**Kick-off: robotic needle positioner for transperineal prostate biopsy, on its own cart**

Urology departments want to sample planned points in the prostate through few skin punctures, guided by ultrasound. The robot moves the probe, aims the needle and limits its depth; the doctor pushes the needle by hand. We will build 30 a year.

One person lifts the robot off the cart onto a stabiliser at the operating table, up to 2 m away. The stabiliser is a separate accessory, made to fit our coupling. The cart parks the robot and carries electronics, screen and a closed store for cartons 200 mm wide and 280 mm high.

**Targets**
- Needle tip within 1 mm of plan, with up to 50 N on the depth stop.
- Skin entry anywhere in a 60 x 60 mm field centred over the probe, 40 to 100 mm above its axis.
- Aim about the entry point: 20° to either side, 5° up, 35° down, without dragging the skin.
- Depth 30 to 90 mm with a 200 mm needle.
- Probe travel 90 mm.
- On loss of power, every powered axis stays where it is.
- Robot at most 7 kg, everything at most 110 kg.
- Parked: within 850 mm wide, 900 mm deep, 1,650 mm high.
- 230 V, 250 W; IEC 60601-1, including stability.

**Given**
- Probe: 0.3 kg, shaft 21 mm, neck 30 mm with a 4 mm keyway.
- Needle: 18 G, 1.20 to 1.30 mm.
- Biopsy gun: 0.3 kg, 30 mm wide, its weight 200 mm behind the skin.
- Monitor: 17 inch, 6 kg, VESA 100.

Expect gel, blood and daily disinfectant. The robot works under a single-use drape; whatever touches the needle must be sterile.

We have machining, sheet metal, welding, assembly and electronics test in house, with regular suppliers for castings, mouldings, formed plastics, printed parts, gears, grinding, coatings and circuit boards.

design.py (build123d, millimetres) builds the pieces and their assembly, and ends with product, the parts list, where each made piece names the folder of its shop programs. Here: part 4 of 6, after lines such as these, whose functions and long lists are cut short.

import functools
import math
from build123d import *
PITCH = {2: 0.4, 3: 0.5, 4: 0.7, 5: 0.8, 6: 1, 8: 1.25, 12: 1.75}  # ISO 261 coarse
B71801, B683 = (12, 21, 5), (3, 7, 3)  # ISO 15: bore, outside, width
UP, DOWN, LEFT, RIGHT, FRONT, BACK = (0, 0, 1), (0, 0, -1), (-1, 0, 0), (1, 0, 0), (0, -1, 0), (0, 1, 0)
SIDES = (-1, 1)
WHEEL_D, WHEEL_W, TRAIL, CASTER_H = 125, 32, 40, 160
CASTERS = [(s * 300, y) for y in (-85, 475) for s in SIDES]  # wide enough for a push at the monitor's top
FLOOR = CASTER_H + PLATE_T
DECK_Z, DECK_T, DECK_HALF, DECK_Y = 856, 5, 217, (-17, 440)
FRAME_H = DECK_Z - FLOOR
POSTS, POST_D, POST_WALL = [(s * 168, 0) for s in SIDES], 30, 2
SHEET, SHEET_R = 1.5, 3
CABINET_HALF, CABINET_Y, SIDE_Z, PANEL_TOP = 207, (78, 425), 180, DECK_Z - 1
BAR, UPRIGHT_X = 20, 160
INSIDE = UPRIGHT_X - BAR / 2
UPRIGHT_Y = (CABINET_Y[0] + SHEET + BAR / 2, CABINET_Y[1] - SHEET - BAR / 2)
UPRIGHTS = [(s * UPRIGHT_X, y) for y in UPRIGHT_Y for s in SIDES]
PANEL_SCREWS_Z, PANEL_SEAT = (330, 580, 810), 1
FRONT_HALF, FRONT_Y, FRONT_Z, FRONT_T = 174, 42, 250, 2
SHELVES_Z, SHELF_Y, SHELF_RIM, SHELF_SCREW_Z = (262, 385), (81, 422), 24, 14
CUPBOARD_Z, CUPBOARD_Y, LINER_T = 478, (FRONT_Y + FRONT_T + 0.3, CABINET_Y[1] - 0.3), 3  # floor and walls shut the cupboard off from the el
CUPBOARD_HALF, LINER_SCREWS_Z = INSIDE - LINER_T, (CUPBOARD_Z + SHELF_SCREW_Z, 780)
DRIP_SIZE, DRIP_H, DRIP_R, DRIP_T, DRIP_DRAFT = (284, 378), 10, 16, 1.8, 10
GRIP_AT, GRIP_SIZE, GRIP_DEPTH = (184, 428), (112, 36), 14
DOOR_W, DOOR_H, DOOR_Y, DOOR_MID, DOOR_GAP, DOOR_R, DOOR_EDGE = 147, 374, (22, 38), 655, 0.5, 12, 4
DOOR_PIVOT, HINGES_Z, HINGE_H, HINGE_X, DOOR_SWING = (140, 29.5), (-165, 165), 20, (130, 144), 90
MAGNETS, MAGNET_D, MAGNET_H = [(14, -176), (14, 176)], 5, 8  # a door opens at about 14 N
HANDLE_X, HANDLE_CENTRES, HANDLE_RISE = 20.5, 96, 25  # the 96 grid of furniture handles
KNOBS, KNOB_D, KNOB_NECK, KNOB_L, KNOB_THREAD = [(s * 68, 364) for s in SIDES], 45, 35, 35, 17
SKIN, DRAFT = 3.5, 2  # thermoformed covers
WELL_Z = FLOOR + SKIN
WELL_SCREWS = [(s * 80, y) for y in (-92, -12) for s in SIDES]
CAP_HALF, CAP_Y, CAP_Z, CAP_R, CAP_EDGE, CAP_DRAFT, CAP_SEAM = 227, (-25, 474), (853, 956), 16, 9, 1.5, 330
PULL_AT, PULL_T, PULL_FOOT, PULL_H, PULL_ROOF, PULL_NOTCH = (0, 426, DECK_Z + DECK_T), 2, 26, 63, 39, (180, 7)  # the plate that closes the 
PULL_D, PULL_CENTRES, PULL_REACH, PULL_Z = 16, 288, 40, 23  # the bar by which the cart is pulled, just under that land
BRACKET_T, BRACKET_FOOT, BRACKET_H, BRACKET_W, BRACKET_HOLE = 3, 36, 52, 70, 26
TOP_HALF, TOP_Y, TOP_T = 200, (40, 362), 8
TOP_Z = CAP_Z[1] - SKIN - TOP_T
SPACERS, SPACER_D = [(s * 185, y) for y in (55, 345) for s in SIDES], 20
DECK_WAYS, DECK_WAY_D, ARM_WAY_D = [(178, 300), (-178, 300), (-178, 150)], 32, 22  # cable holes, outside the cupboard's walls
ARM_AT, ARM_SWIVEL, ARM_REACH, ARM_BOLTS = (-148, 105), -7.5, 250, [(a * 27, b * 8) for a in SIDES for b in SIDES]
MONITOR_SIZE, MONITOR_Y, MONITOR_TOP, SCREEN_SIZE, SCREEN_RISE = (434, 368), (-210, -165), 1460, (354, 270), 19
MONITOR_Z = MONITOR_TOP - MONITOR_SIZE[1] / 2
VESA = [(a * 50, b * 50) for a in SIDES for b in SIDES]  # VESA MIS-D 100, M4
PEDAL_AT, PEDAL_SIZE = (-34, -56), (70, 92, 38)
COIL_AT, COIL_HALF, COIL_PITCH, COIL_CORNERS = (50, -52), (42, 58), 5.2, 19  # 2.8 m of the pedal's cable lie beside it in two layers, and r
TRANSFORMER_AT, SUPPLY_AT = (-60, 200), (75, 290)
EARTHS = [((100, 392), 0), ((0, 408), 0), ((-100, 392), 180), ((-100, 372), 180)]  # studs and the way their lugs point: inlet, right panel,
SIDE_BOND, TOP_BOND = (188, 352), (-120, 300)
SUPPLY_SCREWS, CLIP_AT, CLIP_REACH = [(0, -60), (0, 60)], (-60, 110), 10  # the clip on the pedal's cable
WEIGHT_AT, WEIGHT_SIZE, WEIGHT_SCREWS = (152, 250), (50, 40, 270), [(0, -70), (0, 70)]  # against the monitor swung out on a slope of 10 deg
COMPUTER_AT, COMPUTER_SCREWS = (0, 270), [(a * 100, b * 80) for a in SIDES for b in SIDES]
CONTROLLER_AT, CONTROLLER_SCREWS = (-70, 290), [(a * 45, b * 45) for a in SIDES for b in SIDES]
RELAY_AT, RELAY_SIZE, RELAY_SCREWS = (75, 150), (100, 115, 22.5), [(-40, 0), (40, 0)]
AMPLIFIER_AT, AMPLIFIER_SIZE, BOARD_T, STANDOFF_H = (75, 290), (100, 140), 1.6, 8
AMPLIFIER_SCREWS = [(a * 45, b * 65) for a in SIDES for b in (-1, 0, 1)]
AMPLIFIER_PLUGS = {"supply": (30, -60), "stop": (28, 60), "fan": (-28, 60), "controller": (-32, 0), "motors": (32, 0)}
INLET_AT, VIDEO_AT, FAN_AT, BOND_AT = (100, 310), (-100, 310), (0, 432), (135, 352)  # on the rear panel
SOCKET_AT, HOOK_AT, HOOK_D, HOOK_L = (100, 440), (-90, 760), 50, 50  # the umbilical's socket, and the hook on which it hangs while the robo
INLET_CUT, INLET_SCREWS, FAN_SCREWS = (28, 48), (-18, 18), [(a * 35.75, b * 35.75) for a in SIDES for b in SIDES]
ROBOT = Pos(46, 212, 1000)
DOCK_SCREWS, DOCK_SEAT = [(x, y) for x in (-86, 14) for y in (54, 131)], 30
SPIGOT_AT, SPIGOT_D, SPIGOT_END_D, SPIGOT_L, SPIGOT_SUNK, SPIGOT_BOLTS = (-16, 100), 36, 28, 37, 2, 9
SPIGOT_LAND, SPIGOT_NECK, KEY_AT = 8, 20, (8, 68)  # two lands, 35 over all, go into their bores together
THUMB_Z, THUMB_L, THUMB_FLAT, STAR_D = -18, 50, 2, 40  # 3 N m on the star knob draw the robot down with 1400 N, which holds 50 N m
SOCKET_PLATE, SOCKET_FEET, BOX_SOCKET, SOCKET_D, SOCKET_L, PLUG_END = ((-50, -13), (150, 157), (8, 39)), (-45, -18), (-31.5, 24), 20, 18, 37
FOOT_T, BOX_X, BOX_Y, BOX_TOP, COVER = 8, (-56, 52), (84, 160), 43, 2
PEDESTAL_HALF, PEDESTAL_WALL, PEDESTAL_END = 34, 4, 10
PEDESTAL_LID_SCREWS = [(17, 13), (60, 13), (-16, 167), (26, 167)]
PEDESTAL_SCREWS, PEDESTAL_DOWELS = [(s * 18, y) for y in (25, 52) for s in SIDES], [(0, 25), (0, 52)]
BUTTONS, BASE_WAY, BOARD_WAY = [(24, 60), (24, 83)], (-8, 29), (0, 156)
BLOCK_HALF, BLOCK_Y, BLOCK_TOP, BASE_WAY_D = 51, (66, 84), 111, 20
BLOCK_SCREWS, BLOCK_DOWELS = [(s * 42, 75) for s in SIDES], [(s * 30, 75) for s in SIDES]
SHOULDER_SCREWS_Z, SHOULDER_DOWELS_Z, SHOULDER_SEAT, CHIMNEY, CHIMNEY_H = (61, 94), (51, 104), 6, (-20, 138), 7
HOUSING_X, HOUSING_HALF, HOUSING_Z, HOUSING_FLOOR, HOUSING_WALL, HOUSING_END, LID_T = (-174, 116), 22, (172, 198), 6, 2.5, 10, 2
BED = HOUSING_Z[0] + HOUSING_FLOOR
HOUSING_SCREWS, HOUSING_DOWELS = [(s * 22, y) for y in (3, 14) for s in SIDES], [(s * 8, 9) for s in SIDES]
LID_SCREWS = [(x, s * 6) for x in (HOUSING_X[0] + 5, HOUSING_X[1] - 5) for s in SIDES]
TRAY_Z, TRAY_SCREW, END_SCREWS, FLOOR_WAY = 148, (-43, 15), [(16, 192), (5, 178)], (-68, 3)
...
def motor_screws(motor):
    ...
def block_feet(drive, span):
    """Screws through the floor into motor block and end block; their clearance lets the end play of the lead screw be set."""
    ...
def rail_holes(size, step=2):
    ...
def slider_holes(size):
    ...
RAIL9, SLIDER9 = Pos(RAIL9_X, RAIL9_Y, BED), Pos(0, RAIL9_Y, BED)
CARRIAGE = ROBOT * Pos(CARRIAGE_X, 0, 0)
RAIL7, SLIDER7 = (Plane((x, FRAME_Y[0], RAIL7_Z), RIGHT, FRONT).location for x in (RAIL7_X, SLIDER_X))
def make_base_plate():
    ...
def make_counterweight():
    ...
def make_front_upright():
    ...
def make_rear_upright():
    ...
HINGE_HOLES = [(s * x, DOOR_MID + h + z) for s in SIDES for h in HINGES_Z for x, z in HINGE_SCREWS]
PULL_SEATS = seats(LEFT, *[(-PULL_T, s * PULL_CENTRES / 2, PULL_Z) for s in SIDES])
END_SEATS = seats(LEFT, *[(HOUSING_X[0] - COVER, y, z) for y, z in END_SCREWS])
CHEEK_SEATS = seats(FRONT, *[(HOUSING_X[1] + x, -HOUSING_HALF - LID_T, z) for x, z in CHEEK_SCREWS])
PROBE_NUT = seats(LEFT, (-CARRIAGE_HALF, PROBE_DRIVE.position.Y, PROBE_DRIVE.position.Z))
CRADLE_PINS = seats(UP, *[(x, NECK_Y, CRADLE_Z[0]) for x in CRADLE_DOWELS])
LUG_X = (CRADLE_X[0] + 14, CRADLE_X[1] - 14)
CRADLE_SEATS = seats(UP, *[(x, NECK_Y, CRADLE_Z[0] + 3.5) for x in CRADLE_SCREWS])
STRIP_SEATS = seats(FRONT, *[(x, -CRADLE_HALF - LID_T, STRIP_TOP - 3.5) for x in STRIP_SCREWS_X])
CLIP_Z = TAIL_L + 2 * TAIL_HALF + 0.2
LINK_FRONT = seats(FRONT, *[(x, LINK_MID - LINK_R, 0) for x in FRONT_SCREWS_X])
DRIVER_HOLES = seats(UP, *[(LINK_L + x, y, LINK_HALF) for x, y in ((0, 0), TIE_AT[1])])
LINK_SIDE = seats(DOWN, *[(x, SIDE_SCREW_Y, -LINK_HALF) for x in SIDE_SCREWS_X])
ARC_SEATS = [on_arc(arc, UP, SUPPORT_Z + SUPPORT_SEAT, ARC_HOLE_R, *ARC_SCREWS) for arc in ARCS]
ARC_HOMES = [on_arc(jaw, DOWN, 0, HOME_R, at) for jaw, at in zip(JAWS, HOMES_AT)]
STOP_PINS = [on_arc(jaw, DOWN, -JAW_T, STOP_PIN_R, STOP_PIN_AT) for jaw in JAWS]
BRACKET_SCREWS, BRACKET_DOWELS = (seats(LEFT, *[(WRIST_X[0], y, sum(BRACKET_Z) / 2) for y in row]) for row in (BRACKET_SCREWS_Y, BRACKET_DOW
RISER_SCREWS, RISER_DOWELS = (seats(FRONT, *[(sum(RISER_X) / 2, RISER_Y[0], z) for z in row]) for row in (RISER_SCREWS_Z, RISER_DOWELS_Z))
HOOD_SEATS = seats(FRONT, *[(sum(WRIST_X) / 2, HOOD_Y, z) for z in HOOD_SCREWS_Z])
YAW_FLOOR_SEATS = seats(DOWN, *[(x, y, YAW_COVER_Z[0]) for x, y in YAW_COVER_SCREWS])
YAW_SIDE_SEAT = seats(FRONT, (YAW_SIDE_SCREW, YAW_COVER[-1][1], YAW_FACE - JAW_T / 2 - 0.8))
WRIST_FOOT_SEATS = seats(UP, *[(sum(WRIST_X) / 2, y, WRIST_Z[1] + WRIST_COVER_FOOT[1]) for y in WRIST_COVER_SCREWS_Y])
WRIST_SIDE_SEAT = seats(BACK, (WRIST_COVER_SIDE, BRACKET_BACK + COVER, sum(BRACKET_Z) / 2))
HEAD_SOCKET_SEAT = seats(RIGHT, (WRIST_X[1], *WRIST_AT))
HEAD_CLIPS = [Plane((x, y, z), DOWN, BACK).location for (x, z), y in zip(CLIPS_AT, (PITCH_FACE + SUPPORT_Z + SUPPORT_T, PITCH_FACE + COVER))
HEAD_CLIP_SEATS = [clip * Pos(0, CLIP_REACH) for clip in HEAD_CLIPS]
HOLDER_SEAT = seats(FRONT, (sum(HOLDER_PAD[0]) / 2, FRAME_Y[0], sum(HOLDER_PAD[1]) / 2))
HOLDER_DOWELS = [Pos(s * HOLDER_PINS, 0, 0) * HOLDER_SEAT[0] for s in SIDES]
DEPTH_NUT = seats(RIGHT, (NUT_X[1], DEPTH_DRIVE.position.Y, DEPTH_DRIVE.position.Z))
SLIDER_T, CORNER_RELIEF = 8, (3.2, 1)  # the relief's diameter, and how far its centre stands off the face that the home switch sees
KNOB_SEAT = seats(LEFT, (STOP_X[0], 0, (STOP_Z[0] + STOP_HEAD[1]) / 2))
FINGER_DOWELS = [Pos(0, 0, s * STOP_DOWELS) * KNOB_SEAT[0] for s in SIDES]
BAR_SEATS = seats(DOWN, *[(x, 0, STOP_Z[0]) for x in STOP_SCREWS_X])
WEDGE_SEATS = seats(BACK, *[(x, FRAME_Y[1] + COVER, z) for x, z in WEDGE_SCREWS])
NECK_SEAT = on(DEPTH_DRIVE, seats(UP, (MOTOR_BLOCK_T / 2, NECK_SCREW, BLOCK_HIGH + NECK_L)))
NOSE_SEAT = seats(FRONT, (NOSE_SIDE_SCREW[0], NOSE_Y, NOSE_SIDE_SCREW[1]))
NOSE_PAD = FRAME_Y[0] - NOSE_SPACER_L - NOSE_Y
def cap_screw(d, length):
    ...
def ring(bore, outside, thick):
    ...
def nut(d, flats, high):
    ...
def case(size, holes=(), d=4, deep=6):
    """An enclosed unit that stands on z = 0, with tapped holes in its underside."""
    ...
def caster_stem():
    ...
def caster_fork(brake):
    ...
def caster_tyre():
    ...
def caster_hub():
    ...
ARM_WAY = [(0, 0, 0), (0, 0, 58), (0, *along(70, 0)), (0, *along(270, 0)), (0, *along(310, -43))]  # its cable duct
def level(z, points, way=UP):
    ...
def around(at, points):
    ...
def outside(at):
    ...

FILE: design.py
def inside(at):
    return Plane((at[0], CABINET_Y[1], at[1]), RIGHT, FRONT).location


SWIVELS = [Pos(x, y, CASTER_H) for x, y in CASTERS]
AXLES = seats(RIGHT, *[(x, y - TRAIL, WHEEL_D / 2) for x, y in CASTERS])
DRIVES = [ROBOT * PROBE_DRIVE, HEAD * DEPTH_DRIVE]
ENDS = [d * Pos(MOTOR_BLOCK_T + span, 0, 0) for d, span in zip(DRIVES, (PROBE_SPAN, DEPTH_SPAN))]
SCREW_BEARINGS = [p for d, e in zip(DRIVES, ENDS) for p in on(d, seats(LEFT, (MOTOR_BLOCK_T, 0, 0))) + on(e, seats(RIGHT, (0, 0, 0)))]
MOTORS = [d * STAGE_MOTOR for d in DRIVES] + on(HEAD, ARC_MOTORS)
SHAFTS = [d * STAGE_SHAFT for d in DRIVES] + on(HEAD, ARC_SHAFTS)
GEARS = sunk([d * p for d in DRIVES for p in (STAGE_SCREW, STAGE_SHAFT)], -GEAR_STANDS)
PINIONS = sunk(SHAFTS[2:], -GEAR_STANDS)
HOME_SEATS = [p for e in ENDS for p in on(e, seats(RIGHT, (0, *SENSOR_AT)))] + on(HEAD, ARC_HOMES[0] + ARC_HOMES[1])
HOMES = sunk(HOME_SEATS[:2], -SENSOR_BACK) + HOME_SEATS[2:]
PIVOT_BEARINGS = [p * end for p in PIVOTS for end in (Pos(0, 0, COLLAR_L), Pos(0, 0, COLLAR_L + 2 * BAR_HALF) * Rot(180, 0, 0))]

HUB = ROBOT * Pos(*HUB_AT, HOUSING_Z[0] - HUB_GAP) * Rot(180, 0, 0)
PROBE = CARRIAGE * Plane((CRADLE_X[0] - 1, 0, GRIP_Z), UP, RIGHT).location
SHEATH = ROBOT * Plane((HOUSING_X[1], 0, PROBE_Z), FRONT, RIGHT).location
SOCKETS = [outside(SOCKET_AT), *on(ROBOT, SOCKET_SEAT)]
SIDE_STUDS = [Plane((s * SIDE_BOND[0], CABINET_Y[1] - SHEET, SIDE_BOND[1]), DOWN, FRONT).location for s in (1, -1)]
BASE_LUGS, PANEL_LUGS = [Pos(*at, FLOOR) * Rot(0, 0, a) for at, a in EARTHS], [inside(BOND_AT) * Rot(0, 0, 180), *SIDE_STUDS]
TOP_LUG = Plane((*TOP_BOND, TOP_Z), LEFT, DOWN).location

PLACES = {
    # cart
    "Base plate": [Pos(0, 0, CASTER_H)],
    "Caster stem": SWIVELS[:2],
    "Caster fork": SWIVELS[:2],
    "Caster hub": AXLES[:2],
    "Caster tyre": AXLES[:2],
    "Brake caster stem": SWIVELS[2:],
    "Brake caster fork": SWIVELS[2:],
    "Brake caster hub": AXLES[2:],
    "Brake caster tyre": AXLES[2:],
    "Caster nut": level(FLOOR, CASTERS),
    "Front upright": level(FLOOR, UPRIGHTS[:2]),
    "Rear upright": level(FLOOR, UPRIGHTS[2:]),
    "Upright screw": level(CASTER_H, UPRIGHTS, DOWN),
    "Transformer": level(FLOOR, [TRANSFORMER_AT]),
    "Transformer bolt": level(FLOOR + 68, [TRANSFORMER_AT]),
    "Power supply": level(FLOOR, [SUPPLY_AT]),
    "Supply screw": level(CASTER_H, around(SUPPLY_AT, SUPPLY_SCREWS), DOWN),
    "Counterweight": [Pos(*WEIGHT_AT, FLOOR + WEIGHT_SIZE[1] / 2) * Rot(90, 0, 0)],
    "Weight screw": level(CASTER_H, around(WEIGHT_AT, WEIGHT_SCREWS), DOWN),
    "Cable clip": level(FLOOR, [CLIP_AT]) + on(HEAD, HEAD_CLIPS),
    "Clip screw": sunk(level(FLOOR, around(CLIP_AT, [(0, CLIP_REACH)])) + on(HEAD, HEAD_CLIP_SEATS), -2.4),
    "Earth lug": [*BASE_LUGS, *PANEL_LUGS, TOP_LUG],
    "Earth screw": sunk(BASE_LUGS, -0.8) + facing(PANEL_LUGS, SHEET),
    "Earth nut": sunk(PANEL_LUGS, -0.8),
    "Top earth screw": sunk([TOP_LUG], -0.8),
    "Shelf": [Pos(0, 0, z) for z in SHELVES_Z],
    "Shelf screw": [p for z in SHELVES_Z for s in SIDES for p in seats((-s, 0, 0), *[(s * (INSIDE - SHEET), y, z + SHELF_SCREW_Z) for y in UPRIGHT_Y])],
    "Cupboard wall": [Pos(s * (INSIDE - LINER_T / 2), 0, 0) for s in SIDES],
    "Cupboard floor": [Pos(0, 0, CUPBOARD_Z)],
    "Cupboard screw": [p for z, x in zip(LINER_SCREWS_Z, (CUPBOARD_HALF - SHEET, CUPBOARD_HALF)) for s in SIDES for p in seats((-s, 0, 0), *[(s * x, y, z) for y in UPRIGHT_Y])],
    "Drip tray": [Pos(0, sum(CUPBOARD_Y) / 2, CUPBOARD_Z + SHEET + DRIP_H) * Rot(180, 0, 0)],
    "Computer": level(SHELVES_Z[0] + SHEET, [COMPUTER_AT]),
    "Computer screw": level(SHELVES_Z[0], around(COMPUTER_AT, COMPUTER_SCREWS), DOWN),
    "Controller": level(SHELVES_Z[1] + SHEET, [CONTROLLER_AT]),
    "Controller screw": level(SHELVES_Z[1], around(CONTROLLER_AT, CONTROLLER_SCREWS), DOWN),
    "Safety relay": level(SHELVES_Z[1] + SHEET, [RELAY_AT]),
    "Relay screw": level(SHELVES_Z[1], around(RELAY_AT, RELAY_SCREWS), DOWN),
    "Standoff": level(SHELVES_Z[1], around(AMPLIFIER_AT, AMPLIFIER_SCREWS)),
    "Amplifier board": level(SHELVES_Z[1] + STANDOFF_H, [AMPLIFIER_AT]),
    "Amplifier screw": level(SHELVES_Z[1] + STANDOFF_H + BOARD_T, around(AMPLIFIER_AT, AMPLIFIER_SCREWS)),
    "Right panel": [Pos()],
    "Left panel": [Pos()],
    "Front panel": [Pos()],
    "Panel nut": seats(FRONT, *[(s * UPRIGHT_X, CABINET_Y[0] - FRONT_T, z) for s in SIDES for z in PANEL_SCREWS_Z]),
    "Front panel screw": seats(BACK, *[(s * UPRIGHT_X, UPRIGHT_Y[0] + BAR / 2 - PANEL_SEAT, z) for s in SIDES for z in PANEL_SCREWS_Z]),
    "Grip recess": [Pos(CABINET_HALF, *GRIP_AT)],
    "Base cover": [Pos()],
    "Well screw": level(WELL_Z, WELL_SCREWS),
    "Skirt screw": SKIRT_SEATS,
    "Post": level(FLOOR + FRAME_H / 2, POSTS),
    "Post plug": level(FLOOR, POSTS) + level(DECK_Z, POSTS, DOWN),
    "Post screw": level(CASTER_H, POSTS, DOWN),
    "Deck": [Pos(0, 0, DECK_Z)],
    "Deck bush": level(DECK_Z + DECK_T, DECK_WAYS[:2]),
    "Deck cable clamp": level(DECK_Z + DECK_T, DECK_WAYS[2:]),
    "Deck screw": level(DECK_Z + DECK_T, UPRIGHTS[:2] + POSTS) + level(DECK_Z + DECK_T + PULL_T, UPRIGHTS[2:]),
    "Pull plate": [PULL],
    "Pull handle": [PULL * Plane((0, 0, PULL_Z), BACK, RIGHT).location],
    "Pull screw": on(PULL, PULL_SEATS),
    "Deck spacer": level(DECK_Z + DECK_T, SPACERS),
    "Spacer screw": level(DECK_Z, SPACERS, DOWN),
    "Cap bracket": CAP_BRACKETS,
    "Rear cap nut": facing(CAP_SEATS[6], SKIN + BRACKET_T),
    "Small cap nut": facing(CAP_SEATS[4], SKIN + BRACKET_T),
    "Cap bracket screw": [b * f for b in CAP_BRACKETS for f in CAP_FEET],
    "Top plate": [Pos(0, 0, TOP_Z)],
    "Arm bush": level(TOP_Z + TOP_T, [ARM_AT]),
    "Top plate screw": level(TOP_Z + TOP_T, SPACERS),
    "Top cap": [Pos()],
    "Rear cap": [Pos()],
    "Rear cap seal": CAP_SEATS[6],
    "Rear cap screw": sunk(CAP_SEATS[6], -1.2),
    "Small cap seal": CAP_SEATS[4],
    "Small cap screw": sunk(CAP_SEATS[4], -1.2),
    "Inlay": [Pos(0, 0, CAP_Z[1])],
    "Dock": [ROBOT],
    "Dock screw": on(ROBOT, level(-DOCK_SEAT, DOCK_SCREWS)),
    "Dock thumb screw": on(ROBOT, seats(BACK, (SPIGOT_AT[0], SPIGOT_AT[1] + (SPIGOT_NECK + THUMB_FLAT) / 2 + THUMB_L, THUMB_Z))),
    "Arm post": [Pos(*ARM_AT, CAP_Z[1])],
    "Monitor arm": [ARM],
    "Arm head": [Pos(ARM_END)],
    "Arm screw": level(CAP_Z[1] + 6, ARM_SCREWS),
    "Monitor": [MONITOR],
    "Screen": [MONITOR],
    "Camera window": [MONITOR],
    "Key strip": [MONITOR],
    "VESA insert": seats(BACK, *[(ARM_END.X + x, MONITOR_Y[1] - 8, MONITOR_Z + z) for x, z in VESA]),
    "VESA screw": seats(BACK, *[(ARM_END.X + x, MONITOR_Y[1] + 4, MONITOR_Z + z) for x, z in VESA]),
    "Door": DOORS,
    "Door handle": [d * Plane((HANDLE_X, DOOR_Y[0], 0), UP, FRONT).location for d in DOORS],
    "Handle screw": [d * p for d in DOORS for p in seats(BACK, *[(HANDLE_X, DOOR_Y[1], s * HANDLE_CENTRES / 2) for s in SIDES])],
    "Door magnet": [d * p for d in DOORS for p in seats(FRONT, *[(x, FRONT_Y, z) for x, z in MAGNETS])],
    "Hinge pin": [d * p for d in DOORS for s in SIDES for p in seats((0, 0, -s), (*DOOR_PIVOT, s * DOOR_H / 2))],
    "Hinge block": [d * Pos(0, 0, z) for d in DOORS for z in HINGES_Z],
    "Hinge screw": seats(BACK, *[(x, FRONT_Y + FRONT_T, z) for x, z in HINGE_HOLES]),
    "Knob": seats(FRONT, *[(x, FRONT_Y, z) for x, z in KNOBS]),
    "Knob screw": seats(BACK, *[(x, FRONT_Y + FRONT_T, z) for x, z in KNOBS]),
    "Rear panel": [Pos(0, REAR_Y, 0)],
    "Rear panel screw": seats(BACK, *[(s * UPRIGHT_X, REAR_Y, z) for s in SIDES for z in PANEL_SCREWS_Z]),
    "Mains inlet": [outside(INLET_AT)],
    "Inlet screw": sunk([outside((INLET_AT[0] + x, INLET_AT[1])) for x in INLET_SCREWS], -3),
    "Inlet nut": [inside((INLET_AT[0] + x, INLET_AT[1])) for x in INLET_SCREWS],
    "Fan": [inside(FAN_AT)],
    "Fan screw": [outside(at) for at in around(FAN_AT, FAN_SCREWS)],
    "Fan nut": sunk([inside(at) for at in around(FAN_AT, FAN_SCREWS)], -25),
    "Video socket": [outside(VIDEO_AT)],
    "Video nut": [inside(VIDEO_AT)],
    "Stop button": TRAY_BUTTONS[:1],
    "Reset button": TRAY_BUTTONS[1:],
    "Stop nut": facing(TRAY_BUTTONS, SKIN),
    "Umbilical socket": SOCKETS,
    "Socket nut": facing(SOCKETS[:1], SHEET) + facing(SOCKETS[1:], SOCKET_PLATE[1][1] - SOCKET_PLATE[1][0]),
    "Umbilical plug": SOCKETS,
    "Cable hook": [outside(HOOK_AT)],
    "Hook screw": [inside(HOOK_AT)],
    "Pedal": level(WELL_Z, [PEDAL_AT]),
    # robot base
    "Foot plate": [ROBOT],
    "Spigot": [ROBOT * Pos(*SPIGOT_AT)],
    "Spigot screw": on(ROBOT, level(FOOT_T, SPIGOT_SCREWS)),
    "Key pin": on(ROBOT, level(FOOT_T, [KEY_AT], DOWN)),
    "Foot dowel": on(ROBOT, level(0, PEDESTAL_DOWELS + BLOCK_DOWELS)),
    "Pedestal": [ROBOT],
    "Shoulder block": [ROBOT],
    "Base bush": on(ROBOT, seats(BACK, (BASE_WAY[0], BLOCK_Y[1], BASE_WAY[1]))),
    "Foot screw": on(ROBOT, level(0, PEDESTAL_SCREWS + BLOCK_SCREWS, DOWN)),
    "Box rib": [ROBOT * Pos(x, 0, 0) for x in RIBS_X],
    "Socket plate": [ROBOT],
    "Rib screw": on(ROBOT, level(0, BOX_FEET, DOWN)),
    "Connector box": [ROBOT],
    "Box screw": on(ROBOT, BOX_SEATS),
    "Pedestal lid": [ROBOT],
    "Pedestal lid screw": on(ROBOT, seats(LEFT, *[(-PEDESTAL_HALF, y, z) for y, z in PEDESTAL_LID_SCREWS])),
    "Jog button": on(ROBOT, seats(LEFT, *[(-PEDESTAL_HALF, y, z) for y, z in BUTTONS])),
    "Jog nut": on(ROBOT, seats(RIGHT, *[(LID_T - PEDESTAL_HALF, y, z) for y, z in BUTTONS])),
    # probe stage
    "Housing dowel": on(ROBOT, level(HOUSING_Z[0] - 5, HOUSING_DOWELS)),
    "Probe housing": [ROBOT],
    "Housing screw": on(ROBOT, level(BED, HOUSING_SCREWS)),
    "Floor bush": on(ROBOT, level(BED, [FLOOR_WAY])),
    "Probe rail": [ROBOT * RAIL9],
    "Probe slider": [CARRIAGE * SLIDER9],
    "Probe rail screw": on(ROBOT * RAIL9, sunk(rail_holes(9), -RAILS[9]["seat"])),
    "Motor block": DRIVES,
    "End block": ENDS,
    "Block screw": sunk(on(ROBOT, block_feet(PROBE_DRIVE, PROBE_SPAN)) + on(HEAD, block_feet(DEPTH_DRIVE, DEPTH_SPAN)), FOOT_SEAT),
    "Screw bearing inner": SCREW_BEARINGS,
    "Screw bearing outer": SCREW_BEARINGS,
    "Probe lead screw": [DRIVES[0] * STAGE_SCREW],
    "Probe nut": on(CARRIAGE, PROBE_NUT),
    "Probe motor": MOTORS[:1],
    "Probe motor shaft": SHAFTS[:1],
    "Motor screw": [p for m in MOTORS for p in motor_screws(m)],
    "Spur gear": GEARS,
    "Set screw": [g * p for gears, wide in ((GEARS, GEAR_W), (PINIONS, PINION_W)) for g in gears for p in seats(RIGHT, (HUB_D / 2, 0, wide + HUB_L / 2))],
    "Home switch": HOMES,
    "Switch nut": sunk(HOME_SEATS, -JAW_T),
    "Probe carriage": [CARRIAGE],
    "Carriage screw": on(CARRIAGE * SLIDER9, sunk(slider_holes(9), -5.5)),
    "Housing lid": [ROBOT],
    "Lid screw": on(ROBOT, level(HOUSING_Z[1] + LID_T, LID_SCREWS)),
    "Board spacer": on(ROBOT, level(HOUSING_Z[0], around(HUB_AT, HUB_SCREWS), DOWN)),
    "Distribution board": [HUB],
    "Board screw": on(HUB, level(BOARD_T, HUB_SCREWS)),
    "Board cover": [ROBOT],
    "Board cover screw": on(ROBOT, level(HOUSING_Z[0] - 3, [TRAY_SCREW], DOWN)),
    "End screw": on(ROBOT, END_SEATS),
    "Post dowel": on(ROBOT, seats(RIGHT, *[(HOUSING_X[1] - 5, y, z) for y, z in POST_DOWELS])),
    "Sheath post": [ROBOT],
    "Sheath post screw": on(ROBOT, seats(RIGHT, *[(HOUSING_X[1] + POST_T - POST_SEAT, y, z) for y, z in POST_SCREWS])),
    "Post cheek": [ROBOT],
    "Cheek screw": on(ROBOT, CHEEK_SEATS),
    "Sheath": [SHEATH],
    "Sheath screw": on(ROBOT, seats(FRONT, (HOUSING_X[1] + POST_T / 2, -SHEATH_HUB / 2 - 10, PROBE_Z - 1))),
    "Probe cradle": [CARRIAGE],
    "Cradle screw": on(CARRIAGE, CRADLE_SEATS),
    "Cradle dowel": on(CARRIAGE, sunk(CRADLE_PINS, 5)),
    "Probe key": on(CARRIAGE, level(GRIP_Z - NECK_D / 2 + PROBE_KEY_H, [(PROBE_KEY_X, 0)], DOWN)),
    "Cradle strip": [CARRIAGE],
    "Strip screw": on(CARRIAGE, STRIP_SEATS),
    "Clamp cap": [CARRIAGE],
    "Clamp pin": on(CARRIAGE, seats(RIGHT, (LUG_X[0] - 13, *CLAMP_HINGE)) + seats(LEFT, (LUG_X[1] + 13, *CLAMP_HINGE))),
    "Clamp insert": on(CARRIAGE, level(CLAMP_SEAT, [CLAMP_SCREW])),
    "Clamp screw": on(CARRIAGE, level(CLAMP_SEAT, [CLAMP_SCREW])),
    "Probe handle": [PROBE * Pos(0, 0, -123)],
    "Probe shaft": [PROBE],
    "Probe lens": [PROBE * Pos(PROBE_Z - GRIP_Z, 0, 198)],
    # linkages
    "Shoulder plate": [LINKAGE],
    "Shoulder dowel": on(ROBOT, seats(BACK, *[(SHOULDER_X, BLOCK_Y[1] - 12, z) for z in SHOULDER_DOWELS_Z])),
    "Shoulder screw": on(ROBOT, seats(FRONT, *[(SHOULDER_X, BLOCK_Y[0] + SHOULDER_SEAT, z) for z in SHOULDER_SCREWS_Z])),
    "Elbow plate": [ELBOW],
    "Wrist plate": [HEAD],
    "Link bush": on(ELBOW, level(NODE_T / 2, [ELBOW_WAY])),
    "Head socket": on(HEAD, HEAD_SOCKET_SEAT),
    "Head plug": on(HEAD, HEAD_SOCKET_SEAT),
    "Pivot pin": PIVOTS,
    "Pivot bearing inner": PIVOT_BEARINGS,
    "Pivot bearing outer": PIVOT_BEARINGS,
    "Pivot spacer": sunk(PIVOTS, -COLLAR_L - B71801[2]),
    "Pivot screw": sunk(PIVOTS, -COLLAR_L - 2 * BAR_HALF),
    "Main bar": LINKS,
    "Tie bar": [tie for main, tie in BARS],
    "Actuator pin": TAILS,
    "Actuator clip": sunk(TAILS, -CLIP_Z),
    "Actuator": CASES,
    "Actuator rod": RODS,
    "Rod pin": sunk(RODS, 7),
    "Lower tray": LINKS[:1],
    "Lower lid": LINKS[:1],
    "Upper tray": LINKS[1:],
    "Upper lid": LINKS[1:],
    "Link tray screw": [p for link in LINKS for p in on(link, LINK_FRONT)],
    "Link lid screw": [p for link in LINKS for p in on(link, LINK_SIDE)],
    "Hole plug": on(LINKS[1], DRIVER_HOLES),
    # head
    "Wrist hood": [HEAD],
    "Hood screw": on(HEAD, HOOD_SEATS),
    "Arc bracket": [HEAD],
    "Bracket dowel": on(HEAD, facing(BRACKET_DOWELS, 0)),
    "Bracket screw": on(HEAD, sunk(BRACKET_SCREWS, M4_SEAT)),
    "Arc": on(HEAD, ARCS),
    "Arc track": on(HEAD, ARCS),
    "Arc dowel": [p for arc in ARCS for p in on_arc(HEAD * arc, UP, ARC_Z[0], ARC_HOLE_R, *ARC_DOWELS)],
    "Yaw arc screw": on(HEAD, ARC_SEATS[0]),
    "Pitch arc screw": on(HEAD, ARC_SEATS[1]),
    "Outer wheel": on(HEAD, sum(OUTER_WHEELS, [])),
    "Outer stud": on(HEAD, sum(OUTER_WHEELS, [])),
    "Inner wheel": on(HEAD, sum(INNER_WHEELS, [])),
    "Inner stud": on(HEAD, sum(INNER_WHEELS, [])),
    "Stud nut": on(HEAD, facing(sum(STUDS, []), JAW_T)),
    "Stop pin": on(HEAD, facing(sum(STOP_PINS, []), 0)),
    "Yaw carriage": [HEAD],
    "Yaw jaw": [HEAD],
    "Yaw jaw screw": on(HEAD, sunk(RISER_SCREWS, M4_SEAT)),
    "Jaw dowel": on(HEAD, facing(RISER_DOWELS, 0)),
    "Arc motor": MOTORS[2:],
    "Arc motor shaft": SHAFTS[2:],
    "Pinion": PINIONS,
    "Yaw cover": [HEAD],
    "Yaw cover screw": on(HEAD, YAW_FLOOR_SEATS),
    "Yaw side screw": on(HEAD, YAW_SIDE_SEAT),
    "Wrist cover": [HEAD],
    "Wrist cover screw": on(HEAD, WRIST_FOOT_SEATS + WRIST_SIDE_SEAT),
    "Needle frame": [HEAD],
    "Jaw bush": on(HEAD, seats(DOWN, JAW_WAY)),
    "Frame bush": on(HEAD, seats(BACK, (FRAME_WAY[0], FRAME_Y[1], FRAME_WAY[1]))),
    "Depth rail": [HEAD * RAIL7],
    "Depth slider": [HEAD * SLIDER7],
    "Depth rail screw": on(HEAD * RAIL7, sunk(rail_holes(7), -RAILS[7]["seat"])),
    "Depth lead screw": [DRIVES[1] * STAGE_SCREW],
    "Depth nut": on(HEAD, DEPTH_NUT),
    "Depth motor": MOTORS[1:2],
    "Depth motor shaft": SHAFTS[1:2],
    "Stop carriage": [HEAD],
    "Stop carriage screw": on(HEAD * SLIDER7, sunk(slider_holes(7), -SLIDER_T)),
    "Stop bar": [HEAD],
    "Stop finger": [HEAD],
    "Stop bar screw": on(HEAD, BAR_SEATS),
    "Stop dowel": on(HEAD, sunk(FINGER_DOWELS, 6.5)),
    "Stop knob": on(HEAD, sunk(KNOB_SEAT, -FINGER_T)),
    "Holder spacer": [HEAD],
    "Holder spacer screw": on(HEAD, facing(HOLDER_SEAT, JAW_T)),
    "Guide holder": [HEAD],
    "Holder dowel": on(HEAD, sunk(HOLDER_DOWELS, JAW_T)),
    "Holder screw": on(HEAD, sunk(HOLDER_SEAT, -HOLDER_HALF - FRAME_Y[0])),
    "Ball catch": on(HEAD, seats(BACK, *[(x, GUIDE_FLATS / 2 + 0.75, 0) for x in CATCHES_X])),
    "Guide tube": [HEAD * Plane((0, 0, 0), DOWN, RIGHT).location],
    "Guide collar": on(HEAD, seats(RIGHT, (HOLDER_X[1] + END_PLAY, 0, 0))),
    "Guide funnel": on(HEAD, seats(LEFT, (HOLDER_X[0] - END_PLAY, 0, 0))),
    "Wedge cover": [HEAD],
    "Wedge screw": on(HEAD, WEDGE_SEATS),
    "Neck screw": on(HEAD, NECK_SEAT),
    "Nose cover": [HEAD],
    "Nose screw": on(HEAD, seats(BACK, *[(x, FRAME_Y[1], z) for x, z in NOSE_SCREWS])),
    "Nose spacer": on(HEAD, sunk(NOSE_SEAT, NOSE_PAD + NOSE_SPACER_L)),
    "Nose side screw": on(HEAD, NOSE_SEAT),
}


# ================================================================ words of the product
ALU, S235, DC01, BRASS = "aluminium 6061-T6", "mild steel S235", "steel DC01", "brass C360"
S303, S304, S316, WHITE = "stainless steel 303", "stainless steel 304", "stainless steel 316", "#dde0e6 paint"
S420 = "stainless steel 420"
CASTER, BRAKE_CASTER = "swivel castor 125, stem M12, 100 kg", "swivel castor 125 with brake, stem M12, 100 kg"
MONITOR_ARM, DISPLAY = "monitor arm with torque hinges, 8 kg", "medical touch monitor 17 inch, 24 V 40 W"
ACTUATOR = "linear actuator 16 mm, 24 V 0.4 A, 200 N, stroke 20, self-locking, holds 500 N, with encoder, Hall home switch and end stops"

CONCENTRIC_WHEEL, ECCENTRIC_WHEEL = (f"ball-bearing V guide wheel size 0 on {kind} M4 stud, stainless, 650 N radial, 120 N axial" for kind in ("a concentric", "an eccentric"))
ULTRASOUND, PIVOT_BEARING = "biplane transrectal ultrasound probe", "angular contact ball bearing 71801 AC 12 x 21 x 5, greased, 1.1 kN static"


def male(d, start, end, pitch=None):
    return {"male": True, "d": d, "pitch": pitch or PITCH[d], "from": start, "to": end}


def female(d, start, end, pitch=None):
    return {**male(d, start, end, pitch), "male": False}


def females(d, points, z0, z1):
    return [female(d, (x, y, z0), (x, y, z1)) for x, y in points]


def slider_threads(size):
    return [female(RAILS[size]["thread"], tuple(a.position), tuple(b.position)) for a, b in zip(slider_holes(size), sunk(slider_holes(size), RAILS[size]["deep"]))]


def made(folder, material, finish, *threads):
    return {"folder": folder, "material": material, "finish": finish, **({"threads": list(threads)} if threads else {})}


def stock(name):
    return {"bought": name, "finish": "stainless steel"}


def unit(name, finish, grams, *threads):
    return {"bought": name, "finish": finish, "grams": grams, **({"threads": list(threads)} if threads else {})}


def motor(ratio, shaft=False, brake=False):
    name = f"geared DC motor 15 mm, 24 V 0.25 A, {ratio}:1, with encoder" + " and spring-applied brake 24 V 0.05 A, 1.5 mN m" * brake
    return unit(name, "stainless steel", 1) if shaft else unit(name, "stainless steel", 36 + 8 * brake, *females(2, [(x, 0) for x in MOTOR_SCREWS], 0, -4))


def of(name, *numbers):
    """The copies of a piece: those of these numbers, or all."""
    return [f"{name}-{k}" for k in numbers or range(1, len(PLACES[name]) + 1)]


def each(*names):
    return [copy for name in names for copy in of(name)]


def axis_of(place):
    return tuple(round(v, 6) for v in place.z_axis.direction)


def put(copies, way, travel=60, **more):
    return {"put": each(copies) if isinstance(copies, str) else copies, "from": way, "travel": travel, **more}


def fit(name, *numbers, sign=1, travel=45, **more):
    """Steps that bring copies in along their own axes, one step for each direction."""
    ways = {}
    for copy in of(name, *numbers):
        ways.setdefault(axis_of(PLACES[name][int(copy.rpartition("-")[2]) - 1]), []).append(copy)
    return [put(copies, [sign * v for v in way], travel, **more) for way, copies in ways.items()]


def group(name, first, *steps):
    return {"group": name, "steps": [{"put": first}, *steps]}


def joined(a, b, how):
    return [[x, y, how] for x, y in zip(a, b if isinstance(b, list) else [b] * len(a))]


def hinge(name, on_body, moves, place, **more):
    return {"name": name, "type": "hinge", "on": on_body, "moves": moves, "at": tuple(place.position), "axis": axis_of(place), **more}


def slide(name, on_body, moves, place, travel):
    return {"name": name, "type": "slide", "on": on_body, "moves": moves, "at": tuple(place.position), "axis": tuple(place.x_axis.direction), "range": travel}


def loop(a, b, place):
    return {"between": [a, b], "at": tuple(place.position), "axis": axis_of(place)}


def bearing(kind, k, way):
    return put([f"{kind} bearing inner-{k}", f"{kind} bearing outer-{k}"], way, 20)


def bar_group(name, bar, *pivots, then=()):
    """A bar with the bearings of these pivots pressed in from both sides, a spacer between them."""
    ways = [(p, [-v for v in axis_of(PIVOTS[p])], axis_of(PIVOTS[p])) for p in pivots]
    return group(name, [bar], *(step for p, inner, outer in ways for step in (bearing("Pivot", 2 * p + 1, inner), *fit("Pivot spacer", p + 1), bearing("Pivot", 2 * p + 2, outer))), *then)


def drive_groups(k, stage, carriage, forward):
    """The lead-screw drive of the probe (k = 1) or of the depth stop (k = 2)."""
    back, name = [-v for v in forward], stage.lower()
    return [
        group(f"{name} motor block", of("Motor block", k), bearing("Screw", 2 * k - 1, forward), put(each(f"{stage} motor", f"{stage} motor shaft"), forward), *fit("Motor screw", 2 * k - 1, 2 * k)),
        group(f"{name} end block", of("End block", k), bearing("Screw", 2 * k, back), *fit("Home switch", k), *fit("Switch nut", k)),
        group(f"{name} drive", of(carriage), put(each(f"{stage} lead screw", f"{stage} nut"), back, 230), put([f"@{name} motor block"], back), put([f"@{name} end block"], forward),
              put(of("Spur gear", 2 * k - 1), back), *fit("Set screw", 2 * k - 1, travel=5), put(of("Spur gear", 2 * k), back), *fit("Set screw", 2 * k, travel=5))]


def arc_guide(k, name):
    """Steps that put wheels and motor on the yaw (k = 1) or pitch carriage, run the arc in between the wheels, and shut it in by stop pin and pinion."""
    toward = axis_of(ARCS[k - 1])
    away, run_out = [-v for v in toward], {"at": tuple((HEAD * ARCS[k - 1]).position), "axis": toward, "angle": 60 - JAWS_AT[k - 1]}
    return [put([f"Arc motor-{k}", f"Arc motor shaft-{k}"], away), *fit("Motor screw", 2 * k + 3, 2 * k + 4),
            *[put([f"{kind} wheel-{n}", f"{kind} stud-{n}"], toward, 20) for kind in ("Outer", "Inner") for n in (2 * k - 1, 2 * k)], *fit("Stud nut", *range(4 * k - 3, 4 * k + 1)),
            put([f"@{name} arc"], toward, 30, turn=run_out), *fit("Stop pin", k, sign=-1), *fit("Home switch", k + 2), *fit("Switch nut", k + 2), *fit("Pinion", k), *fit("Set screw", k + 4, travel=5)]


# each guide wheel: its body and joint, copy, place, the body that carries it, the axis that it serves, and its track
GUIDE_WHEELS = [(f"{axis} {kind.lower()} wheel {n}", f"{kind} wheel-{2 * k + n}", PLACES[f"{kind} wheel"][2 * k + n - 1], carriage, axis, f"Arc track-{k + 1}")
                for k, (axis, carriage) in enumerate((("yaw", "yaw carriage"), ("pitch", "needle unit"))) for kind in ("Outer", "Inner") for n in (1, 2)]


def linkage_joints(k, level_name, node, after, name):
    (main, tie), shut = BARS[k], round(ACTUATOR_SHUT - math.dist(TAILS_AT[k], LEVER), 2)
    low, high = (MIDDLES[k] - LEANS[k] + s * SWING for s in SIDES)
    return [hinge(name, node, f"{level_name} link", main, range=(low, high)), hinge(f"{after} level", f"{level_name} link", after, main * Pos(LINK_L, 0), range=(-high, -low)),
            hinge(f"{level_name} tie", node, f"{level_name} tie", tie, range=(low, high)), hinge(f"{level_name} actuator", node, f"{level_name} actuator", CASES[k], range=(low - 2, high + 2)),
            slide(f"{level_name} stroke", f"{level_name} actuator", f"{level_name} rod", CASES[k], (shut, shut + STROKE))]


def via(body, place, *points):
    """Corners of a cable's way, given in a place of that body."""
    return [(body, (place * Pos(*p)).position) for p in points]


def cart(*points):
    return via("frame", Pos(), *points)


def beside(way, u, v):
    """The way of one cable of a bundle: u and v from its middle, turning with it."""
    legs = [(b - a).normalized() for (_, a), (_, b) in zip(way, way[1:])]
    side, moved = Plane((0, 0, 0), z_dir=legs[0]).from_local_coords((u, v, 0)), []
    for (body, corner), before, after in zip(way, [legs[0], *legs], [*legs, legs[-1]]):
        side -= before * (side.dot(before + after) / before.dot(before + after))
        moved.append((body, corner + side))
        side -= after * side.dot(after)
    return moved


def cable(d, way, finish="grey rubber", bend=3.3):
    """Straight from corner to corner, and round each with a radius of bend x d."""
    legs = [(b - a).normalized() for (_, a), (_, b) in zip(way, way[1:])]
    through = [(*way[0], legs[0])]
    for (body, corner), before, after in zip(way[1:], legs, legs[1:]):
        cut = max(bend * d * math.tan(math.radians(before.get_angle(after)) / 2), 1)
        through += [(body, corner - before * cut, before), (body, corner + after * cut, after)]
    through.append((*way[-1], legs[-1]))
    return {"d": d, "finish": finish, "through": [[body, [round(c, 2) for c in p], [round(c, 4) for c in t]] for body, p, t in through]}


# the leads of a loom: diameter, place across the loom, colour, and place on the board's plug in pins from its middle
MOTOR_LOOM = [(0.6, -0.9, "red", -3), (0.6, -0.3, "black", -2), (1.2, 0.6, "grey", 1)]  # the motor's two leads, and the five-core cable of encoder and home signal
BRAKE_LOOM = [(0.6, -0.9, "red", -4), (0.6, -0.3, "black", -3), (1.3, 0.65, "grey", 1)]  # the same, with two more cores for the brake
SENSOR_LOOM = [(0.7, -0.7, "red", -1), (0.7, 0, "black", 0), (0.7, 0.7, "grey", 1)]
BUTTON_LOOM = [(0.8, -0.4, "red", -0.5), (0.8, 0.4, "black", 0.5)]
FAN_LOOM = [(1.5, -0.75, "red", -0.5), (1.5, 0.75, "black", 0.5)]
PLUG_PITCH, SPREAD = 1.25, 2.1  # JST GH; how far the leads part at a terminal


def loom(leads, way, plug=None):
    """Leads side by side, which part at both ends; on the distribution board each starts on its own pin of the plug."""
    radius, cables = 4.5 * max(d for d, *_ in leads), []
    for d, across, colour, pin in leads:
        lead, ends = beside(way, across, 0), beside(way, SPREAD * across, 0)
        start = via("frame", HUB, (HUB_PLUGS[plug][0], HUB_PLUGS[plug][1] + pin * PLUG_PITCH, BOARD_T)) if plug else ends[:1]
        cables.append(cable(d, start + lead[1:-1] + ends[-1:], f"{colour} rubber", radius / d))
    return cables


def coil():
    """The corners of the pedal's cable in the well: inward on the lower layer, outward on the upper."""
    for k in range(2 * COIL_CORNERS + 1):
        inward, signs = COIL_PITCH * (COIL_CORNERS - abs(k - COIL_CORNERS)) / 4, ((1, 1), (1, -1), (-1, -1), (-1, 1))[k % 4]
        yield *(at + s * (half - inward) for at, s, half in zip(COIL_AT, signs, COIL_HALF)), WELL_Z + COIL_PITCH * (1 + (k > COIL_CORNERS))


def amplifier(plug, z):
    x, y = around(AMPLIFIER_AT, [AMPLIFIER_PLUGS[plug]])[0]
    return cart((x, y, SHELVES_Z[1] + STANDOFF_H + BOARD_T), (x, y, z))


def hub(plug, drop):
    return via("frame", HUB, (*HUB_PLUGS[plug], BOARD_T), (*HUB_PLUGS[plug], BOARD_T + drop))


def motor_end(body, k, run):
    return via(body, MOTORS[k], (0, 0, -MOTOR_L - run), (0, 0, -MOTOR_L))


def home_end(body, k, run):
    return via(body, HOMES[k], (0, 0, SENSOR_L), (0, 0, SENSOR_L + run))


def lug_end(lug, run):
    return via("frame", lug, (16, 0, 2), (16 + run, 0, 2))


DUCT_X, DUCT = 180, LINK_HALF - COVER - 2.6  # beside the shelves, and inside the link covers
RELAY_TOP, LOOP_X, LOOP_TOP = SHELVES_Z[1] + SHEET + RELAY_SIZE[2], [HOOK_AT[0] + s * 31 for s in SIDES], HOOK_AT[1] + HOOK_D / 2 + 4.7
TO_MONITOR = (cart((*DECK_WAYS[2], 440), (*DECK_WAYS[2], 880), (*ARM_AT, 915)) + via("monitor arm", ARM, *ARM_WAY[1:])
              + via("monitor", MONITOR, (0, 66, -125), (0, MONITOR_Y[1] - MONITOR_Y[0], -125)))
UMBILICAL = (via("frame", SOCKETS[1], (0, 0, PLUG_END), (0, 0, PLUG_END + 40)) + cart((-30, 492, 985), (-30, 492, 430))
             + cart(*[(LOOP_X[k], y, z) for k, y, z in ((0, 468, 430), (0, 468, LOOP_TOP), (1, 468, LOOP_TOP), (1, 462, 390), (0, 450, 390), (0, 450, LOOP_TOP), (1, 450, LOOP_TOP), (1, 450, 610))])
             + via("frame", SOCKETS[0], (0, 80, PLUG_END + 30), (0, 0, PLUG_END + 30), (0, 0, PLUG_END)))
TO_SOCKET = via("frame", ROBOT, (-72, -7, 161), (-50, -7, 156), (-2, -7, 156), (-2, 34, 108), (-12.5, 36, 27), (-12.5, 96, 27)) + via("frame", SOCKETS[1], (0, 0, -SOCKET_L - 14), (0, 0, -SOCKET_L))
TO_LINKS = (via("frame", ROBOT, (-56, 4, 156), (10, 4, 156), (10, 44, 108), (-5, 44, 32), (-5, 108, 32), (*CHIMNEY, 32), (*CHIMNEY, 54))
            + via("lower link", LINKS[0], (-16, LINK_MID, DUCT), (120, LINK_MID, DUCT)) + via("elbow", ELBOW, (*ELBOW_WAY, LAYER + DUCT), (*ELBOW_WAY, -LAYER - DUCT))
            + via("upper link", LINKS[1], (22, LINK_MID, -DUCT), (125, LINK_MID, -DUCT)) + via("wrist", HEAD, (WRIST_X[0] - LAYER + NODE_T / 2 + DUCT, *WRIST_AT), (WRIST_X[1] - HEAD_SOCKET[2], *WRIST_AT)))
# The head's three jacketed high-flex cables end in one plug. Each joint has a free loop between two clamps: an S under the wrist cover, a U behind the needle frame.
YAW_LOOP = (via("wrist", HEAD, (WRIST_X[1] + HEAD_PLUG_END, *WRIST_AT), (-36, *WRIST_AT), (-36, WRIST_AT[0], 65), (-36, 105, 65), (-36, 96, 8), (-38, 77, 8))
            + via("yaw carriage", HEAD, (-60, 71, 66)) + via("yaw carriage", HEAD * HEAD_CLIPS[0], (-18, 0, 3.7), (8, 0, 3.7)))
PITCH_LOOP = (via("yaw carriage", HEAD * HEAD_CLIPS[0], (40, 0, 3.7)) + via("needle unit", HEAD, (-90, 60, 24)) + via("needle unit", HEAD * HEAD_CLIPS[1], (10, 0, 3.7), (-17, 0, 3.7))
              + via("needle unit", HEAD, (FRAME_WAY[0], 39, FRAME_WAY[1]), (FRAME_WAY[0], 14, FRAME_WAY[1])))
TO_YAW, TO_PITCH, TO_DEPTH = (beside(YAW_LOOP + PITCH_LOOP, 0.58 * HEAD_CABLE_D * u, 0.58 * HEAD_CABLE_D * v) for u, v in ROUND3)

# Electrics
#     The inlet's earth goes to a screw of its own in the base plate, and one in the rear panel; from the base plate both side panels and the top plate are bonded. Coats are masked there.
#   24 V 6.2 A: power supply -> monitor (1.7 A), and -> fuse on the amplifier board -> fan (0.08 A, J3), controller (0.35 A, J4), safety relay (0.08 A, J2),
#     and through the relay's two contacts in series (J2) and a soft start the six DRV8871 bridges.
#   Stop button: both channels of the safety relay, which cuts the six motors and the two brakes, and stays out until the button is released and reset is pressed.
#     The controller reads the bridges' supply (J4) and drops the move; computer, controller and encoders stay on. The four screws lock themselves.
#   Brakes of yaw and pitch, 0.05 A each: bridges' supply -> J5 -> umbilical -> distribution board (a latched plug of their own) -> the axis's loom -> back to a low-side switch
#     with its diode. The controller lifts each (J4) only while that axis moves; without current its spring holds 6 N m at the axis.
#   5 V 0.3 A: controller -> signal cable -> umbilical -> keyed plug with two jack screws, fuse and suppressor on the distribution board
#     -> six encoders, six home switches (two inside the actuators), two jog buttons, two line drivers.
#   Motors: J5 -> motor cable -> umbilical (2.5 m, 37 cores) -> distribution board -> one loom an axis. Those of yaw, pitch and depth end in the wrist's socket (25 of its 30 pins),
#     and go on from its plug as three jacketed cables; each home switch of the head joins its motor's cable.
#     Probe and depth take 0.17 A at 30 N, and their bridges stop at 0.36 A (70 N); lateral and vertical 0.4 A at 200 N, and stop at 0.64 A;
#     yaw and pitch 0.07 A at 3.2 N m, and stop at 0.09 A, which spares gearhead and pinion at a hard stop.
#   Pedal -> controller input. Video socket -> frame grabber. Computer -> controller (Ethernet) and monitor (video, touch).
CABLES = [
    cable(6, cart((114, 396, 300), (DUCT_X, 396, 300), (DUCT_X, 396, 225), (DUCT_X, 200, 225), (2.5, 200, 225)), "black rubber"),  # mains
    cable(3, cart((114, 392, 322), (195, 392, 322)) + lug_end(BASE_LUGS[0], 79)[::-1], "green rubber"),  # earth
    cable(3, cart((88, 405, 334), (88, 405, BOND_AT[1])) + lug_end(PANEL_LUGS[0], 15)[::-1], "green rubber"),  # earth of the rear panel
    cable(3, lug_end(BASE_LUGS[1], 44) + cart((125, 398, 200), (SIDE_BOND[0], 398, 200)) + lug_end(SIDE_STUDS[0], 90)[::-1], "green rubber"),  # of the right panel
    cable(3, lug_end(BASE_LUGS[2], 72) + lug_end(SIDE_STUDS[1], 110)[::-1], "green rubber"),  # of the left panel
    cable(3, lug_end(BASE_LUGS[3], 79) + cart((-195, 372, 700), (*DECK_WAYS[1], 800)) + lug_end(TOP_LUG, 42)[::-1], "green rubber"),  # of the top plate
    cable(6, cart((-60, 262.5, 190), (-60, 290, 190), (26.5, 290, 190)), "black rubber"),  # transformer to power supply
    cable(6, cart((-122.5, 200, 225), (-DUCT_X, 200, 225), (-DUCT_X, 200, 320), (-120, 200, 320)), "black rubber"),  # transformer to computer
    cable(5, cart((26.5, 330, 195), (-181, 330, 195), (-181, 150, 195)) + beside(TO_MONITOR, -3, 0)[1:], "black rubber"),  # 24 V to the monitor
    cable(5, cart((-120, 180, 332), (-170, 180, 332)) + beside(TO_MONITOR, 3, 0), "black rubber"),  # computer to monitor
    cable(5, cart((VIDEO_AT[0], REAR_Y - 18, VIDEO_AT[1]), (VIDEO_AT[0], 370, VIDEO_AT[1]))),  # video socket to computer
    cable(5, cart((-120, 340, 320), (-DUCT_X, 340, 320), (-DUCT_X, 340, 416), (-130, 340, 416))),  # computer to controller
    cable(5, cart((-20, -10, 190), (-20, 7, 190), (10, 7, WELL_Z + COIL_PITCH), *coil(), (8, -26, WELL_Z + 2 * COIL_PITCH), (20, 52, 240), (20, CLIP_AT[1], FLOOR + 3.7), (-192, CLIP_AT[1], FLOOR + 3.7),
                  (-192, CLIP_AT[1], 416), (-192, 240, 416), (-130, 240, 416)), "light grey rubber", 3.1),  # pedal
    cable(5, amplifier("supply", 440) + cart((165, 230, 440), (165, 230, 240), (100, 230, 240), (100, 230, FLOOR + 38)), "red rubber"),  # 24 V
    cable(5, amplifier("stop", 432) + cart((50, 190, 432), (50, 190, RELAY_TOP))),  # amplifier to safety relay, four cores
    *[cable(4, via("frame", button, (0, 0, -42), (0, 0, 6 * k - 66)) + cart((x, y, 872 + 6 * k), (x, y, 452), (x, 150 - 20 * k, 452), (110, 150 - 20 * k, 452), (110, 150 - 20 * k, RELAY_TOP)))
      for k, (button, (x, y)) in enumerate(zip(TRAY_BUTTONS, around(DECK_WAYS[0], [(-3, -3), (3, 3)])))],  # stop button, four cores, and reset button
    *loom(FAN_LOOM, amplifier("fan", 430) + cart((60, 412, 430), (40, 412, 430))),  # fan
    cable(6, amplifier("controller", 448) + cart((-40, 290, 448), (-40, 290, 422.5))),  # controller to amplifier
    cable(6, amplifier("motors", SOCKET_AT[1]) + via("frame", SOCKETS[0], (-3.5, 0, -50), (-3.5, 0, -SOCKET_L))),  # motors
    cable(6, cart((-70, 350, 422.5), (-70, 350, 462), (SOCKET_AT[0] - 24, 350, 462)) + via("frame", SOCKETS[0], (3.5, 0, -44), (3.5, 0, -SOCKET_L))),  # signals
    cable(9, UMBILICAL, "light grey rubber"),
    cable(6, via("frame", HUB, (*HUB_PLUGS["dock"], BOARD_T + 5)) + TO_SOCKET),  # distribution board to socket
    *loom(SENSOR_LOOM, hub("brakes", 11) + via("frame", ROBOT, (-100, -13, 155.4)) + beside(TO_SOCKET, 0, -4.2)[1:], "brakes"),
    *loom(MOTOR_LOOM, hub("probe", 14) + via("frame", ROBOT, (-68, 1.5, 152.5), (-68, 1.5, 188)) + motor_end("frame", 0, 8), "probe"),
    *loom(SENSOR_LOOM, hub("home", 6) + via("frame", ROBOT, (-68, 5, 161), (-68, 5, 183.5), (-70, 16, 183.5), (-60, 16, 179.3), (98, 12, 179.3)) + home_end("frame", 0, 10)[::-1], "home"),
    *[lead for k, (plug, x, y) in enumerate((("jog in", 18, -1.5), ("jog out", 21, 9))) for lead in
      loom(BUTTON_LOOM, hub(plug, 8) + via("frame", ROBOT, (-60, y, 159.5), (x, y, 159.5), (x, 20, 125), (x, *BUTTONS[k]), (-16, *BUTTONS[k])), plug)],
    *loom(MOTOR_LOOM, hub("lateral", 11) + beside(TO_LINKS, 3.6, 0)[:8] + via("lower actuator", CASES[0], (4, 5, 8), (14, 4.2, 4.2)), "lateral"),
    *loom(MOTOR_LOOM, hub("vertical", 10) + beside(TO_LINKS, 1.2, 1.2)[:11] + via("upper actuator", CASES[1], (4, -5, -9), (14, -4.2, -4.2)), "vertical"),
    *loom(BRAKE_LOOM, hub("yaw", 13) + beside(TO_LINKS, 1.2, -1.2), "yaw"),
    *loom(BRAKE_LOOM, hub("pitch", 12) + beside(TO_LINKS, -1.2, -1.2), "pitch"),
    *loom(MOTOR_LOOM, hub("depth", 14) + beside(TO_LINKS, -1.2, 1.2), "depth"),
    cable(HEAD_CABLE_D, TO_YAW[:len(YAW_LOOP)] + via("yaw carriage", HEAD, (-50, 52, 3), (-37.6, 34.6, 3), (-37.6, 34.6, -33)) + via("yaw carriage", MOTORS[2], (8.8, 0, -5.2), (8.8, 0, -38), (7.5, 0, -43))),
    cable(HEAD_CABLE_D, TO_PITCH + via("needle unit", HEAD, (-58, -16, FRAME_WAY[1]), (-58, -16, 31)) + via("needle unit", HEAD, (polar(PINION_R, PITCH_AT - JAWS_AT[1])[0] + MOTOR_D / 2, -16, 31))),
    cable(HEAD_CABLE_D, TO_DEPTH + via("needle unit", HEAD, (FRAME_WAY[0], -5, 78), (-72, -5, 84.5), (-124, -5, 84.5)) + motor_end("needle unit", 1, 10)),
    *loom(SENSOR_LOOM, home_end("yaw carriage", 2, 9) + via("yaw carriage", MOTORS[2], (5.7, 4.9, -21))),
    *loom(SENSOR_LOOM, home_end("needle unit", 3, 22) + via("needle unit", MOTORS[3], (5.7, -4.9, -34))),
    *loom(SENSOR_LOOM, home_end("needle unit", 1, 4) + via("needle unit", HEAD, (-198, 8, 67), (-193, -8, 69), (-110, -9, 90), (-110, 5.9, 88))),
]


if __name__ == "__main__":
    assembly = Compound(children=[
        *[at * piece for piece in [make_base_plate()] for at in PLACES["Base plate"]],  # Base plate
        *[at * piece for piece in [caster_stem()] for at in PLACES["Caster stem"]],  # Caster stem
        *[at * piece for piece in [caster_fork(False)] for at in PLACES["Caster fork"]],  # Caster fork
        *[at * piece for piece in [caster_hub()] for at in PLACES["Caster hub"]],  # Caster hub
        *[at * piece for piece in [caster_tyre()] for at in PLACES["Caster tyre"]],  # Caster tyre
        *[at * piece for piece in [caster_stem()] for at in PLACES["Brake caster stem"]],  # Brake caster stem
        *[at * piece for piece in [caster_fork(True)] for at in PLACES["Brake caster fork"]],  # Brake caster fork
        *[at * piece for piece in [caster_hub()] for at in PLACES["Brake caster hub"]],  # Brake caster hub
        *[at * piece for piece in [caster_tyre()] for at in PLACES["Brake caster tyre"]],  # Brake caster tyre
        *[at * piece for piece in [nut(12, 18, 14)] for at in PLACES["Caster nut"]],  # Caster nut
        *[at * piece for piece in [make_front_upright()] for at in PLACES["Front upright"]],  # Front upright
        *[at * piece for piece in [make_rear_upright()] for at in PLACES["Rear upright"]],  # Rear upright
        *[at * piece for piece in [cap_screw(8, 25)] for at in PLACES["Upright screw"]],  # Upright screw
        *[at * piece for piece in [ring(9, 125, 68)] for at in PLACES["Transformer"]],  # Transformer
        *[at * piece for piece in [cap_screw(8, 80)] for at in PLACES["Transformer bolt"]],  # Transformer bolt
        *[at * piece for piece in [case((97, 160, 38), SUPPLY_SCREWS)] for at in PLACES["Power supply"]],  # Power supply
        *[at * piece for piece in [cap_screw(4, 16)] for at in PLACES["Supply screw"]],  # Supply screw
        *[at * piece for piece in [make_counterweight()] for at in PLACES["Counterweight"]],  # Counterweight
        *[at * piece for piece in [cap_screw(8, 25)] for at in PLACES["Weight screw"]],  # Weight screw
